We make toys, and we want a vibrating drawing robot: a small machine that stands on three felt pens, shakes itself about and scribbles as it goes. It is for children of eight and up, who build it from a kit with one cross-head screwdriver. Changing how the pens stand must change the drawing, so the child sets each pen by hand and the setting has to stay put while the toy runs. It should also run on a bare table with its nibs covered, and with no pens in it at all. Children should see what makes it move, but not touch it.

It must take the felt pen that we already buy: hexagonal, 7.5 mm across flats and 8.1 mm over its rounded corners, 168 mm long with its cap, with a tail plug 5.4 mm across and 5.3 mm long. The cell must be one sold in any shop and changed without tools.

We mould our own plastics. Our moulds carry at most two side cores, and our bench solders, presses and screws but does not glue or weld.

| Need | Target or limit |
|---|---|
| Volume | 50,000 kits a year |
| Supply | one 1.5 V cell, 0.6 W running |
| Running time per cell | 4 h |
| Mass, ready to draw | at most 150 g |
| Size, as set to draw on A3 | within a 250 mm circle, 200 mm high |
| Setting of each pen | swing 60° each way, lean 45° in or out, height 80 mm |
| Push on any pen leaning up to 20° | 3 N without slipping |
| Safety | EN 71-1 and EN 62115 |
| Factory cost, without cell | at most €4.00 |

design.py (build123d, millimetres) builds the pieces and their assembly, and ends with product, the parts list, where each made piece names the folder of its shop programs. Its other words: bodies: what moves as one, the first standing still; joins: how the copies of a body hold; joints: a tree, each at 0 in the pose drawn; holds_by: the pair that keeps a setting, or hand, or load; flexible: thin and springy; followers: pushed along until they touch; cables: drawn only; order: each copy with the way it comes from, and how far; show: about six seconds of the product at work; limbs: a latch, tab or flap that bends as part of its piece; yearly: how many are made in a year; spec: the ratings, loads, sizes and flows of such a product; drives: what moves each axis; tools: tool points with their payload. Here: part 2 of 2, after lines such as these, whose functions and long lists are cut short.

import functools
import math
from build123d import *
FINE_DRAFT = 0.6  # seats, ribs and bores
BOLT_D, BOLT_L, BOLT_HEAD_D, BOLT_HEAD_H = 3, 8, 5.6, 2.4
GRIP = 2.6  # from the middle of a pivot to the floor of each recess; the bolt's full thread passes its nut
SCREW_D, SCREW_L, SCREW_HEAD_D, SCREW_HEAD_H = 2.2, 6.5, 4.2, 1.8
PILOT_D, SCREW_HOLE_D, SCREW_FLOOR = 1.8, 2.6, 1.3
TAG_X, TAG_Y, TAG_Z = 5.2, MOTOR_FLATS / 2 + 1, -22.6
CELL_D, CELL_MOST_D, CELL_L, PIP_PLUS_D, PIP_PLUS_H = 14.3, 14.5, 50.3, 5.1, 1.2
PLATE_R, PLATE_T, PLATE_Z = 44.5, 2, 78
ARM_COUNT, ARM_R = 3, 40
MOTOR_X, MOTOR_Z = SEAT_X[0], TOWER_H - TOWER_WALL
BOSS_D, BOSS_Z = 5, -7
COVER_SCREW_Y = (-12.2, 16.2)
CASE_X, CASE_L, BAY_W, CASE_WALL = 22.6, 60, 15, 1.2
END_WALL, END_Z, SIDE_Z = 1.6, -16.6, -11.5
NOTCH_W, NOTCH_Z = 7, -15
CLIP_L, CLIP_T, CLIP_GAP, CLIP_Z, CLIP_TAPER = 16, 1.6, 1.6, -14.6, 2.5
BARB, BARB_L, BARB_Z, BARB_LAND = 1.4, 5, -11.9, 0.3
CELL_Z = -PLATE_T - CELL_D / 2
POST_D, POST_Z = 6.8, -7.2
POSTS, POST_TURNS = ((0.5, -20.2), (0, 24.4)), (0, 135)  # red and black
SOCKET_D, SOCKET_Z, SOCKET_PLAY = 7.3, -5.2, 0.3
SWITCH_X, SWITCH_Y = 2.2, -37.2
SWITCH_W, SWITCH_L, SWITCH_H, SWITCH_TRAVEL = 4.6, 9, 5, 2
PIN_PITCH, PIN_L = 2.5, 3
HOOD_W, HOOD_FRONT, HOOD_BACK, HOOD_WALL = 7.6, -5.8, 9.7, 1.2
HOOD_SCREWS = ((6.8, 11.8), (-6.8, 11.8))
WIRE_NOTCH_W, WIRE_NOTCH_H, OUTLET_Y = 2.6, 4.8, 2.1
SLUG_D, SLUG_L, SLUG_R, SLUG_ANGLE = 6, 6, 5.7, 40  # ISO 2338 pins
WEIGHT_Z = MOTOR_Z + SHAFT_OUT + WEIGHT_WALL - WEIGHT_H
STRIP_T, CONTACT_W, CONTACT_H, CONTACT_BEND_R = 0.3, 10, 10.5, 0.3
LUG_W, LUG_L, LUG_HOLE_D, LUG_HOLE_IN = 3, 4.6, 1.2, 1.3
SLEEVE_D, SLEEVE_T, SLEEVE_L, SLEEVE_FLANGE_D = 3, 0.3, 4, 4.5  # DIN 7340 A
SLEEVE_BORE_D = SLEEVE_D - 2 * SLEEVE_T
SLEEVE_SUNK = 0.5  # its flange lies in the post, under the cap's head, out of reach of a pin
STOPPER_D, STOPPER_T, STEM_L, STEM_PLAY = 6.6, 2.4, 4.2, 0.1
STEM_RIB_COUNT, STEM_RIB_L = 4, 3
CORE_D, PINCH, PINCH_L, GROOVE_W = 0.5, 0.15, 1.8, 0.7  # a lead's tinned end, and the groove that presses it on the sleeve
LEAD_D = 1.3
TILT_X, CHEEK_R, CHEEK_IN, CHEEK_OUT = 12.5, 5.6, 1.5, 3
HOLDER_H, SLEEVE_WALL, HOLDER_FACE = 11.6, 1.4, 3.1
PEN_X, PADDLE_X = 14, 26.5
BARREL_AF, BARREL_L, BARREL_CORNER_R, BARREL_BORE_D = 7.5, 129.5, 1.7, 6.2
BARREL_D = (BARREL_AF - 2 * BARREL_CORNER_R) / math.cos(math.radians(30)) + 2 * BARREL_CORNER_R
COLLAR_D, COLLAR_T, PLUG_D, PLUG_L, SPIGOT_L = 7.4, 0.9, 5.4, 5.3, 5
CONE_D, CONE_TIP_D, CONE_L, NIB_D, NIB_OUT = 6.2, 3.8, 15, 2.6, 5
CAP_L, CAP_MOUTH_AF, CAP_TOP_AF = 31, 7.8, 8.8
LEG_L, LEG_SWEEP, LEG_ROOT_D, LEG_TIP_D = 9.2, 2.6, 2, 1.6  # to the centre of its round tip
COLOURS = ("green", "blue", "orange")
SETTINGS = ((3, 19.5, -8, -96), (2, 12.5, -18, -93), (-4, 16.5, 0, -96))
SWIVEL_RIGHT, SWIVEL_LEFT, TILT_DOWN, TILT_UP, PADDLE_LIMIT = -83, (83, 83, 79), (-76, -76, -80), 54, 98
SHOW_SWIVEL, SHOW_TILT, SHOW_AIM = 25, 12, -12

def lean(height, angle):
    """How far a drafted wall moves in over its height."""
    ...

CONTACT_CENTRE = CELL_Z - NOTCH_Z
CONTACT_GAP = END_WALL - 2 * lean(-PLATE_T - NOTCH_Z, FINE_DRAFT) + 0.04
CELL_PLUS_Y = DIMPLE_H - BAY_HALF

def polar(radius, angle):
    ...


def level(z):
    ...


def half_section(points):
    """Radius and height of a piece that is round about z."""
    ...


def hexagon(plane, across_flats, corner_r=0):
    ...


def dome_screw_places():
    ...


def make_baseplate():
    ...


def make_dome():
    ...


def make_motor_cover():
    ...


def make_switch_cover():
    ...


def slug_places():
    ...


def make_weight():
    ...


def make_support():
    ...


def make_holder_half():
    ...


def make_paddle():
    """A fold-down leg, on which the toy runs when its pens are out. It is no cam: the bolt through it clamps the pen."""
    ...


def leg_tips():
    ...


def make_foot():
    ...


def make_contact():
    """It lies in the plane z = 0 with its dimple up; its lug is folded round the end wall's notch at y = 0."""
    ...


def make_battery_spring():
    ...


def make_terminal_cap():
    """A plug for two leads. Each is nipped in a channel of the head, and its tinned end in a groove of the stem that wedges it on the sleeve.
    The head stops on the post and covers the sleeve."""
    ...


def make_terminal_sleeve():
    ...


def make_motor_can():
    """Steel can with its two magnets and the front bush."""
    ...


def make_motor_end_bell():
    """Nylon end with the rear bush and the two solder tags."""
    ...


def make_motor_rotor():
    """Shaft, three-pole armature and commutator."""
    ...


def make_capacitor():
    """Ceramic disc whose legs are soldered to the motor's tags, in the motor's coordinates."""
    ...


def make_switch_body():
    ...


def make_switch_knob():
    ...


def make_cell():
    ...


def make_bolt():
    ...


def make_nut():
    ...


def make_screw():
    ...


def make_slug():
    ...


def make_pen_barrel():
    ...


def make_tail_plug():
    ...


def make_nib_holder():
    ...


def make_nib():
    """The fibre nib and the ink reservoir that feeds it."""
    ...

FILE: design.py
@functools.cache
def make_pen_cap():
    mouth = BARREL_L + COLLAR_T
    top, shut = mouth + CAP_L, mouth + CONE_L + NIB_OUT + 1.5
    with BuildPart() as cap:
        loft([hexagon(level(mouth), CAP_MOUTH_AF, 2), hexagon(level(top), CAP_TOP_AF, 0.8)], ruled=True)
        revolve(half_section([(0, mouth), (CONE_D / 2, mouth), (CONE_D / 2, shut), (0, shut)]), Axis.Z, mode=Mode.SUBTRACT)
        extrude(hexagon(level(top), CAP_TOP_AF - 1.4, 0.8), top - shut - 1, dir=(0, 0, -1), taper=2, mode=Mode.SUBTRACT)
    return cap.part


# Places
PLATE = Pos(0, 0, PLATE_Z)
MOTOR = PLATE * Pos(MOTOR_X, 0, MOTOR_Z)
WEIGHT = PLATE * Pos(MOTOR_X, 0, WEIGHT_Z)
SWITCH = PLATE * Pos(SWITCH_X, SWITCH_Y, 0)
FLIP = Rot(180, 0, 0)
ARMS = range(ARM_COUNT)
SUPPORTS = [PLATE * Rot(0, 0, k * 360 / ARM_COUNT) * Pos(ARM_R, 0, -PLATE_T / 2) * Rot(0, 0, SETTINGS[k][0]) for k in ARMS]
HOLDERS = [SUPPORTS[k] * Pos(TILT_X, 0, 0) * Rot(0, -SETTINGS[k][1], 0) for k in ARMS]
FOOT_TURNS = [Rot(0, 0, SETTINGS[k][2] - 90) for k in ARMS]


def pen_drop(k, raised=0, turned=0):
    """How far the barrel stands out below the sleeve's middle when the foot's lowest leg is on the paper."""
    tilt = math.radians(SETTINGS[k][1] + raised)
    lowest = min((HOLDERS[k] * Rot(0, -raised, 0) * Pos(PEN_X, 0, 0) * Rot(0, 0, turned) * FOOT_TURNS[k] * Pos(*tip)).position.Z for tip in leg_tips())
    return (lowest - LEG_TIP_D / 2) / math.cos(tilt)


PENS = [HOLDERS[k] * Pos(PEN_X, 0, -pen_drop(k)) for k in ARMS]
# Each pivot's z points to the head of its bolt.
SWIVEL_PIVOTS = [s * Rot(0, 0, 90) for s in SUPPORTS]
TILT_PIVOTS = [s * Pos(TILT_X, 0, 0) * Rot(90, 0, 0) for s in SUPPORTS]
PADDLE_PIVOTS = [h * Pos(PADDLE_X, 0, 0) * Rot(90, 0, 0) for h in HOLDERS]
PIVOTS = SWIVEL_PIVOTS + TILT_PIVOTS + PADDLE_PIVOTS
CONTACT_Y = CASE_L / 2 - END_WALL + lean(-PLATE_T - NOTCH_Z, FINE_DRAFT)
CONTACTS = [PLATE * Pos(CASE_X, 0, 0) * Rot(0, 0, turn) * Pos(0, CONTACT_Y, NOTCH_Z) * Rot(90 + FINE_DRAFT, 0, 0) for turn in (180, 0)]
TERMINALS = [PLATE * Pos(x, y, POST_Z) * Rot(0, 0, turn) for (x, y), turn in zip(POSTS, POST_TURNS)]
SCREWS = [SWITCH * Pos(x, y, BOSS_Z - SCREW_FLOOR) for x, y in HOOD_SCREWS]
SCREWS += [PLATE * Pos(MOTOR_X, y, BOSS_Z - SCREW_FLOOR) for y in COVER_SCREW_Y]
SCREWS += [PLATE * Pos(p.X, p.Y, SOCKET_Z) for p in dome_screw_places()]

if __name__ == "__main__":
    assembly = Compound(children=[
        PLATE * make_baseplate(),  # Baseplate-1
        PLATE * make_dome(),  # Dome-1
        MOTOR * make_motor_can(),  # Motor can-1
        MOTOR * make_motor_end_bell(),  # Motor end bell-1
        MOTOR * make_motor_rotor(),  # Motor rotor-1
        MOTOR * make_capacitor(),  # Suppression capacitor-1
        PLATE * Pos(MOTOR_X, 0, 0) * make_motor_cover(),  # Motor cover-1
        WEIGHT * make_weight(),  # Eccentric weight-1
        *[WEIGHT * Pos(p) * make_slug() for p in slug_places()],  # Slug
        SWITCH * Pos(0, 0, -PLATE_T) * make_switch_body(),  # Switch body-1
        SWITCH * Pos(0, -SWITCH_TRAVEL / 2, -PLATE_T) * make_switch_knob(),  # Switch knob-1
        SWITCH * make_switch_cover(),  # Switch cover-1
        *[place * make_contact() for place in CONTACTS],  # Battery contact
        CONTACTS[1] * Pos(0, CONTACT_CENTRE, STRIP_T) * make_battery_spring(),  # Battery spring-1
        PLATE * Pos(CASE_X, CELL_PLUS_Y + CELL_L, CELL_Z) * Rot(90, 0, 0) * make_cell(),  # Cell-1
        *[place * Pos(0, 0, SLEEVE_SUNK) * make_terminal_sleeve() for place in TERMINALS],  # Terminal sleeve
        *[place * make_terminal_cap() for place in TERMINALS],  # Terminal cap
        *[place * FLIP * make_screw() for place in SCREWS],  # Screw
        *[place * make_support() for place in SUPPORTS],  # Arm support
        *[place * turn * make_holder_half() for place in HOLDERS for turn in (Location(), FLIP)],  # Holder half
        *[PADDLE_PIVOTS[k] * Rot(0, 0, SETTINGS[k][3]) * make_paddle() for k in ARMS],  # Paddle
        *[place * Pos(0, 0, GRIP) * make_bolt() for place in PIVOTS],  # Bolt
        *[place * FLIP * Pos(0, 0, GRIP) * make_nut() for place in PIVOTS],  # Nut
        PENS[0] * make_pen_barrel(),  # Pen barrel green-1
        PENS[1] * make_pen_barrel(),  # Pen barrel blue-1
        PENS[2] * make_pen_barrel(),  # Pen barrel orange-1
        PENS[0] * make_pen_cap(),  # Pen cap green-1
        PENS[1] * make_pen_cap(),  # Pen cap blue-1
        PENS[2] * make_pen_cap(),  # Pen cap orange-1
        *[place * make_tail_plug() for place in PENS],  # Tail plug
        *[place * make_nib_holder() for place in PENS],  # Nib holder
        *[place * make_nib() for place in PENS],  # Nib
        PENS[0] * FOOT_TURNS[0] * make_foot(),  # Bristle foot green-1
        PENS[1] * FOOT_TURNS[1] * make_foot(),  # Bristle foot blue-1
        PENS[2] * FOOT_TURNS[2] * make_foot(),  # Bristle foot orange-1
    ])


def at(place, *point):
    return [round(v, 3) for v in (place * Pos(*point)).position]


def way(place, *direction):
    return [round(v, 5) for v in (place * Pos(*direction)).position - place.position]


def lead(finish, *points):
    """A lead under the plate, through points (x, y, z, and the way it runs there) in the plate's coordinates."""
    return {"d": LEAD_D, "finish": finish, "through": [["frame", at(PLATE, *p[:3]), list(p[3:])] for p in points]}


def tinned_end(place):
    """The bared end of a lead, as the groove of a terminal cap flattens it against the sleeve."""
    d = CORE_D - PINCH
    return {"d": d, "finish": "tin", "through": [["frame", at(place, (SLEEVE_BORE_D - d) / 2, 0, z), [0, 0, 1]] for z in (-LEAD_D / 2, STEM_RIB_L)]}


MOTOR_NAME = "DC motor 130 size, brushed, 1.5 V 0.4 A 5000 rpm"
SWITCH_NAME = "slide switch SPDT 1 A 30 V"
PEN_NAME = "felt-tip pen with cap, hexagonal 8 x 168"
PEN_FINISHES = ("#12702f plastic", "#3cb4e5 plastic", "#ff8a55 plastic")
FOOT_FINISHES = ("#8fdc4f plastic", "#0b3488 plastic", "#ffcf6e plastic")
BLACK, GREY, RED = "#1c1c1e plastic", "#8e8f92 plastic", "#e0242c plastic"
BELOW = [0, 0, -1]
CELL_CLIPS = {"outer cell clip": 1, "inner cell clip": -1}


def pen_parts(k):
    return [f"Pen barrel {COLOURS[k]}-1", f"Pen cap {COLOURS[k]}-1", f"Tail plug-{k + 1}", f"Nib holder-{k + 1}", f"Nib-{k + 1}"]


def halves(k):
    return [f"Holder half-{2 * k + 1}", f"Holder half-{2 * k + 2}"]


def bolted(k, pivot):
    """The bolt and nut of an arm's swivel (0), tilt (1) or paddle (2) pivot."""
    n = pivot * ARM_COUNT + k + 1
    return [f"Bolt-{n}", f"Nut-{n}"]


def bolt_steps(k, pivot):
    bolt, nut = bolted(k, pivot)
    place = PIVOTS[pivot * ARM_COUNT + k]
    return [{"put": [nut], "from": way(place, 0, 0, -1), "travel": 8}, {"put": [bolt], "from": way(place, 0, 0, 1), "travel": 14}]


def arm_bodies(k):
    c = COLOURS[k]
    return {
        f"{c} support": [f"Arm support-{k + 1}", *bolted(k, 0), *bolted(k, 1)],
        f"{c} holder": [*halves(k), *bolted(k, 2)],
        f"{c} paddle": [f"Paddle-{k + 1}"],
        f"{c} pen": [*pen_parts(k), f"Bristle foot {c}-1"],
    }


def arm_joints(k):
    c, (swivel, tilt, _, paddle) = COLOURS[k], SETTINGS[k]
    support, holder, drop = f"Arm support-{k + 1}", halves(k)[0], pen_drop(k)
    return [
        {"name": f"{c} swivel", "type": "hinge", "on": "frame", "moves": f"{c} support", "at": at(SUPPORTS[k], 0, 0, 0), "axis": [0, 0, 1],
         "range": [SWIVEL_RIGHT - swivel, SWIVEL_LEFT[k] - swivel], "holds_by": [support, "Baseplate-1"]},
        {"name": f"{c} tilt", "type": "hinge", "on": f"{c} support", "moves": f"{c} holder", "at": at(HOLDERS[k], 0, 0, 0), "axis": way(HOLDERS[k], 0, -1, 0),
         "range": [TILT_DOWN[k] - tilt, TILT_UP - tilt], "holds_by": [holder, support], "lifted": True},
        {"name": f"{c} paddle", "type": "hinge", "on": f"{c} holder", "moves": f"{c} paddle", "at": at(PADDLE_PIVOTS[k], 0, 0, 0), "axis": way(HOLDERS[k], 0, -1, 0),
         "range": [-PADDLE_LIMIT - paddle, PADDLE_LIMIT - paddle], "holds_by": [f"Paddle-{k + 1}", holder]},
        # The paddle is swung out of the foot's way before the pen is pushed right up.
        # The pen turns to aim its foot. Foot and cap end its slide; with either off it pulls right out
        {"name": f"{c} pen", "type": "turn-slide", "on": f"{c} holder", "moves": f"{c} pen", "at": at(HOLDERS[k], PEN_X, 0, 0), "axis": way(HOLDERS[k], 0, 0, 1),
         "range": [round(drop + HOLDER_H / 2 - BARREL_L - COLLAR_T, 2), round(drop - HOLDER_H / 2, 2)], "after": {f"{c} paddle": -paddle},
         "holds_by": [pen_parts(k)[0], holder], "lifted": True},
    ]


def leg_setting(k):
    """The holder raised and the foot aimed, with the pen pushed down until the foot is on the paper again."""
    c, turn = COLOURS[k], SHOW_AIM - SETTINGS[k][2]
    return {f"{c} tilt": SHOW_TILT, f"{c} pen.turn": turn, f"{c} pen.slide": round(pen_drop(k) - pen_drop(k, SHOW_TILT, turn), 2)}


def cell_clip_limb(name, sign):
    x0, x1 = sorted((CASE_X + sign * (BAY_W / 2 - BARB - 0.1), CASE_X + sign * (BAY_W / 2 + CLIP_T + 0.1)))
    y, spread = (CLIP_L + CLIP_GAP) / 2, math.degrees(math.atan((BARB - (BAY_W - CELL_MOST_D) / 2) / (-PLATE_T - BARB_Z)))
    return {"name": name, "of": "Baseplate-1", "box": [[x0, -y, CLIP_Z - 0.1], [x1, y, -PLATE_T - 0.6]],
            "at": at(PLATE, CASE_X + sign * (BAY_W + CLIP_T) / 2, 0, -PLATE_T), "axis": [0, -sign, 0], "range": [0, round(spread, 1)]}


def arm_steps(k):
    c, (first, second) = COLOURS[k], halves(k)
    across = way(HOLDERS[k], 0, -1, 0)
    return [
        {"put": [f"Arm support-{k + 1}"], "from": way(SUPPORTS[k], 1, 0, 0), "travel": 15},
        *bolt_steps(k, 0),
        {"group": f"{c} holder", "steps": [{"put": [first]}, {"put": [f"Paddle-{k + 1}"], "from": across, "travel": 10}, {"put": [second], "from": across, "travel": 10}, *bolt_steps(k, 2)]},
        {"put": [f"@{c} holder"], "from": way(HOLDERS[k], 1, 0, 0), "travel": 16},
        *bolt_steps(k, 1),
    ]


def pen_steps(k):
    return [
        {"put": pen_parts(k), "from": way(PENS[k], 0, 0, 1), "travel": 85},
        {"put": [f"Bristle foot {COLOURS[k]}-1"], "from": way(PENS[k], 0, 0, -1), "travel": 12},
    ]


(RED_X, RED_Y), (BLACK_X, BLACK_Y) = POSTS
LUG_Y = CONTACT_Y + CONTACT_GAP + STRIP_T + LEAD_D / 2
LUG_Z = NOTCH_Z + LUG_L - LUG_HOLE_IN
PIN_Z = -PLATE_T - SWITCH_H - PIN_L / 2
TERMINAL_Z = POST_Z - LEAD_D / 2
LEAD_END_R, LEAD_OUT_R = SLEEVE_BORE_D / 2 + 0.1, STOPPER_D / 2 + 0.5


def into_black_cap(sign):
    """The last stretch of a black lead, along one channel of its terminal cap."""
    out = polar(sign, POST_TURNS[1])
    return [(BLACK_X + r * out.X, BLACK_Y + r * out.Y, TERMINAL_Z, round(-out.X, 3), round(-out.Y, 3), 0) for r in (LEAD_OUT_R, LEAD_END_R)]


product = {
    "name": "Scribblebot vibrating drawing robot (toy kit)",
    "yearly": 50000,
    "pieces": {
        "Baseplate": {"folder": "baseplate", "material": "ABS", "finish": BLACK},
        "Dome": {"folder": "dome", "material": "ABS", "finish": "clear"},  # the clear grade, MABS, which takes thread-forming screws without crazing
        "Motor cover": {"folder": "motor_cover", "material": "ABS", "finish": BLACK},
        "Switch cover": {"folder": "switch_cover", "material": "ABS", "finish": BLACK},
        "Eccentric weight": {"folder": "weight", "material": "PP", "finish": BLACK},
        "Arm support": {"folder": "support", "material": "ABS", "finish": GREY},
        "Holder half": {"folder": "holder_half", "material": "ABS", "finish": GREY, "flexible": True},  # a strap of 1.4 to 1.5 mm, which its bolt bends on to the pen
        "Paddle": {"folder": "paddle", "material": "ABS", "finish": GREY},
        **{f"Bristle foot {c}": {"folder": "foot", "material": "TPE", "finish": f} for c, f in zip(COLOURS, FOOT_FINISHES)},
        "Battery contact": {"folder": "contact", "material": "brass C260", "finish": "nickel"},
        "Battery spring": {"folder": "battery_spring", "material": "spring steel", "finish": "nickel"},
        "Terminal cap": {"folder": "terminal_cap", "material": "HDPE", "finish": BLACK},
        "Terminal sleeve": {"bought": f"tubular rivet DIN 7340 A {SLEEVE_D} x {SLEEVE_T} x {SLEEVE_L}", "material": "brass C260", "finish": "brass"},
        "Motor can": {"bought": MOTOR_NAME, "material": "steel", "finish": "zinc steel", "grams": 10.5},
        "Motor end bell": {"bought": MOTOR_NAME, "material": "PA6", "finish": "white plastic", "grams": 1.3},
        "Motor rotor": {"bought": MOTOR_NAME, "material": "steel", "finish": "steel", "grams": 5.2},
        "Suppression capacitor": {"bought": "ceramic disc capacitor 100 nF 50 V", "finish": "#c98a3c plastic", "grams": 0.1},
        "Slug": {"bought": f"ISO2338 {SLUG_D}x{SLUG_L}"},
        "Switch body": {"bought": SWITCH_NAME, "material": "steel", "finish": "blackened steel", "grams": 0.5},
        "Switch knob": {"bought": SWITCH_NAME, "material": "acetal (POM)", "finish": BLACK, "grams": 0.1},
        "Cell": {"bought": "CELL AA", "grams": 23},
        "Screw": {"bought": f"TAPPING {SCREW_D}x{SCREW_L}", "finish": "blackened steel"},
        "Bolt": {"bought": f"ISO7045 M{BOLT_D}x{BOLT_L} with nylon locking patch", "finish": "nickel"},  # the patch keeps the arms from shaking slack
        "Nut": {"bought": f"ISO4032 M{BOLT_D}", "finish": "nickel"},
        **{f"Pen barrel {c}": {"bought": PEN_NAME, "material": "PP", "finish": f, "grams": 2.4} for c, f in zip(COLOURS, PEN_FINISHES)},
        **{f"Pen cap {c}": {"bought": PEN_NAME, "material": "PP", "finish": f, "grams": 0.8} for c, f in zip(COLOURS, PEN_FINISHES)},
        "Tail plug": {"bought": PEN_NAME, "material": "PP", "finish": BLACK, "grams": 0.2},
        "Nib holder": {"bought": PEN_NAME, "material": "PP", "finish": BLACK, "grams": 0.4},
        "Nib": {"bought": PEN_NAME, "material": "polyester fibre", "finish": "white plastic", "grams": 2},  # nib and ink reservoir as one
    },
    "bodies": {
        "frame": ["Baseplate-1"],
        "rotor": ["Motor rotor-1", "Eccentric weight-1", "Slug-1", "Slug-2"],
        "knob": ["Switch knob-1"],
        **{name: copies for k in ARMS for name, copies in arm_bodies(k).items()},
    },
    "joins": [
        ["Eccentric weight-1", "Motor rotor-1", "press"],
        *[[f"Slug-{n}", "Eccentric weight-1", "press"] for n in (1, 2)],
        *[[f"Terminal sleeve-{n}", "Baseplate-1", "press"] for n in (1, 2)],
        *[[f"Terminal cap-{n}", f"Terminal sleeve-{n}", "press"] for n in (1, 2)],
        *[[f"Battery contact-{n}", "Baseplate-1", "press"] for n in (1, 2)],
        ["Motor can-1", "Baseplate-1", "press"],
        ["Motor end bell-1", "Motor cover-1", "press"],
        *[[bolted(k, pivot)[0], f"Arm support-{k + 1}", "press"] for k in ARMS for pivot in (0, 1)],
        ["Battery spring-1", "Battery contact-2", "solder"],
        ["Suppression capacitor-1", "Motor end bell-1", "solder"],
        ["Cell-1", "Baseplate-1", "snap"],
        *[[f"Bristle foot {COLOURS[k]}-1", f"Tail plug-{k + 1}", "press"] for k in ARMS],
    ],
    "joints": [
        {"name": "rotor", "type": "hinge", "on": "frame", "moves": "rotor", "at": at(MOTOR, 0, 0, 0), "axis": [0, 0, 1]},
        {"name": "switch", "type": "slide", "on": "frame", "moves": "knob", "at": at(SWITCH, 0, 0, -PLATE_T), "axis": [0, 1, 0], "range": [0, SWITCH_TRAVEL], "holds_by": ["Switch knob-1", "Switch body-1"]},
        *[joint for k in ARMS for joint in arm_joints(k)],
    ],
    # The clips are drawn as moulded; the cell keeps them bent outward, and bends them further as it goes in or out
    "limbs": [cell_clip_limb(name, sign) for name, sign in CELL_CLIPS.items()],
    "followers": [{"joint": name, "between": [name, "Cell-1"], "toward": -1} for name in CELL_CLIPS],
    # Each holder carries a pen with its foot; the point that draws is the pen's nib
    "tools": [{"on": halves(k)[0], "at": at(HOLDERS[k], PEN_X, BARREL_D / 2, 0), "payload_kg": 0.008} for k in ARMS],
    "drives": [{"joint": "rotor", "by": ["Motor can-1", "Motor rotor-1"], "rated": 0.0004, "peak": 0.0018, "speed": 30000}],
    # One rail: the AA cell, 1.5 V, 0.4 A running and 1 A at stall, on 0.14 mm2 leads.
    # Plus contact - switch's middle pin - its inner pin - red terminal - motor - black terminal - minus contact.
    # The switch is the stop: off with its knob outward, on with it toward the dome. One alkaline cell needs no fuse: the caps cover both terminals.
    # At the terminals the leads' tinned ends run on between cap and sleeve; all other ends are soldered.
    # The motor's leads are long enough for either seat, and the black cap's channels point past the cover's column in the central one
    "cables": [
        lead(RED, (CASE_X + 0.6, -LUG_Y, LUG_Z, 0.1, -0.2, 1), (CASE_X + 0.9, -32, -8.4, 0, -0.4, 1), (18.8, -35, -4, -1, -0.3, 0), (12.5, -36.6, -5.8, -1, -0.2, -0.5),
             (6.5, SWITCH_Y, PIN_Z + 0.2, -1, 0, -0.15), (SWITCH_X + 0.5, SWITCH_Y, PIN_Z, -1, 0, 0)),
        lead(RED, (SWITCH_X - 0.5, SWITCH_Y + PIN_PITCH, PIN_Z, -1, -0.15, -0.15), (SWITCH_X - HOOD_W / 2, SWITCH_Y + OUTLET_Y, -9, -1, 0.1, -0.1),
             (-6.8, -31, -8.4, -0.65, 1, 0.25), (-9.1, -25.6, -7.6, 0, 1, 0), (RED_X - LEAD_OUT_R, RED_Y, TERMINAL_Z, 1, 0, 0), (RED_X - LEAD_END_R, RED_Y, TERMINAL_Z, 1, 0, 0)),
        lead(RED, (MOTOR_X + TAG_X + 0.8, TAG_Y, MOTOR_Z + TAG_Z, 1, 0, 0), (-4.5, 8, -10.6, 1, -0.15, 0), (5.5, 0.5, -10.2, 0.5, -1, 0.05), (10, -14.4, -8.4, 0, -1, 0.1),
             (RED_X + LEAD_OUT_R, RED_Y, TERMINAL_Z, -1, 0, 0), (RED_X + LEAD_END_R, RED_Y, TERMINAL_Z, -1, 0, 0)),
        lead(BLACK, (MOTOR_X - TAG_X - 0.3, TAG_Y + 0.7, -11.6, 1, 0.3, 0), (MOTOR_X, 10.2, -11.5, 1, 0, 0.03), (-4.5, 9.5, -10.8, 1, 0, 0.1), (2.5, 9, -10, 1, 0, 0.1),
             (7.5, 14, -9, 0, 1, 0.1), *into_black_cap(-1)),
        lead(BLACK, (CASE_X, LUG_Y, LUG_Z, -1, 0.15, 0), (13.5, 33.5, -10.4, -1, 0.3, 0.2), (0.4, 34.8, -8.7, -1, 0, 0.1),
             (-4.1, 30.3, -8.1, 0, -1, 0.1), *into_black_cap(1)),
        *[tinned_end(place * Rot(0, 0, turn)) for place in TERMINALS for turn in (0, 180)],
    ],
    "order": [
        {"put": ["Baseplate-1"]},
        {"put": ["Terminal sleeve-1", "Terminal sleeve-2"], "from": BELOW, "travel": 15},
        {"put": ["Battery contact-1"], "from": way(CONTACTS[0], 0, -1, 0), "travel": 15},
        {"group": "minus contact", "steps": [{"put": ["Battery contact-2"]}, {"put": ["Battery spring-1"], "from": way(CONTACTS[1], 0, 0, 1), "travel": 8}]},
        {"put": ["@minus contact"], "from": way(CONTACTS[1], 0, -1, 0), "travel": 15},
        {"put": ["Switch body-1", "Switch knob-1"], "from": BELOW, "travel": 22},
        {"put": ["Switch cover-1"], "from": BELOW, "travel": 15},
        {"put": ["Screw-1", "Screw-2"], "from": BELOW, "travel": 18},
        {"group": "motor", "steps": [{"put": ["Motor can-1", "Motor end bell-1", "Motor rotor-1"]}, {"put": ["Suppression capacitor-1"], "from": [0, 1, 0], "travel": 6}]},
        {"put": ["@motor"], "from": BELOW, "travel": 42},
        {"put": ["Motor cover-1"], "from": BELOW, "travel": 18},
        {"put": ["Screw-3", "Screw-4"], "from": BELOW, "travel": 18},
        {"put": ["Terminal cap-1", "Terminal cap-2"], "from": BELOW, "travel": 15},
        {"group": "weight", "steps": [{"put": ["Eccentric weight-1"]}, {"put": ["Slug-1", "Slug-2"], "from": BELOW, "travel": 10}]},
        {"put": ["@weight"], "from": [0, 0, 1], "travel": 12},
        {"put": ["Dome-1"], "from": [0, 0, 1], "travel": 30},
        {"put": ["Screw-5", "Screw-6"], "from": BELOW, "travel": 18},
        *[step for k in ARMS for step in arm_steps(k)],
        {"put": ["Cell-1"], "from": BELOW, "travel": 18},
        *[step for k in ARMS for step in pen_steps(k)],
    ],
    "show": [
        {"move": {**{f"{c} paddle": 120 for c in COLOURS}, **{f"{c} swivel": SHOW_SWIVEL for c in COLOURS}}, "seconds": 1},
        {"move": {name: value for k in ARMS for name, value in leg_setting(k).items()}, "seconds": 1.2},
        {"move": {"switch": SWITCH_TRAVEL}, "seconds": 0.4},
        {"move": {"rotor": 7200}, "seconds": 3.4, "steady": True},
    ],
    "spec": {
        "grams": 120, "volts": 1.5, "watts": 0.6, "run_hours": 4,
        "loads": [
            {"on": "Eccentric weight-1", "newtons": 3.3, "way": [-1, 0, 0]},
            {"on": "Switch knob-1", "newtons": 30, "way": BELOW},
            {"joint": "green swivel", "newton_metres": 0.08},
            {"joint": "green tilt", "newton_metres": 0.2},
            {"joint": "green paddle", "newton_metres": 0.05},
        ],
    },
}
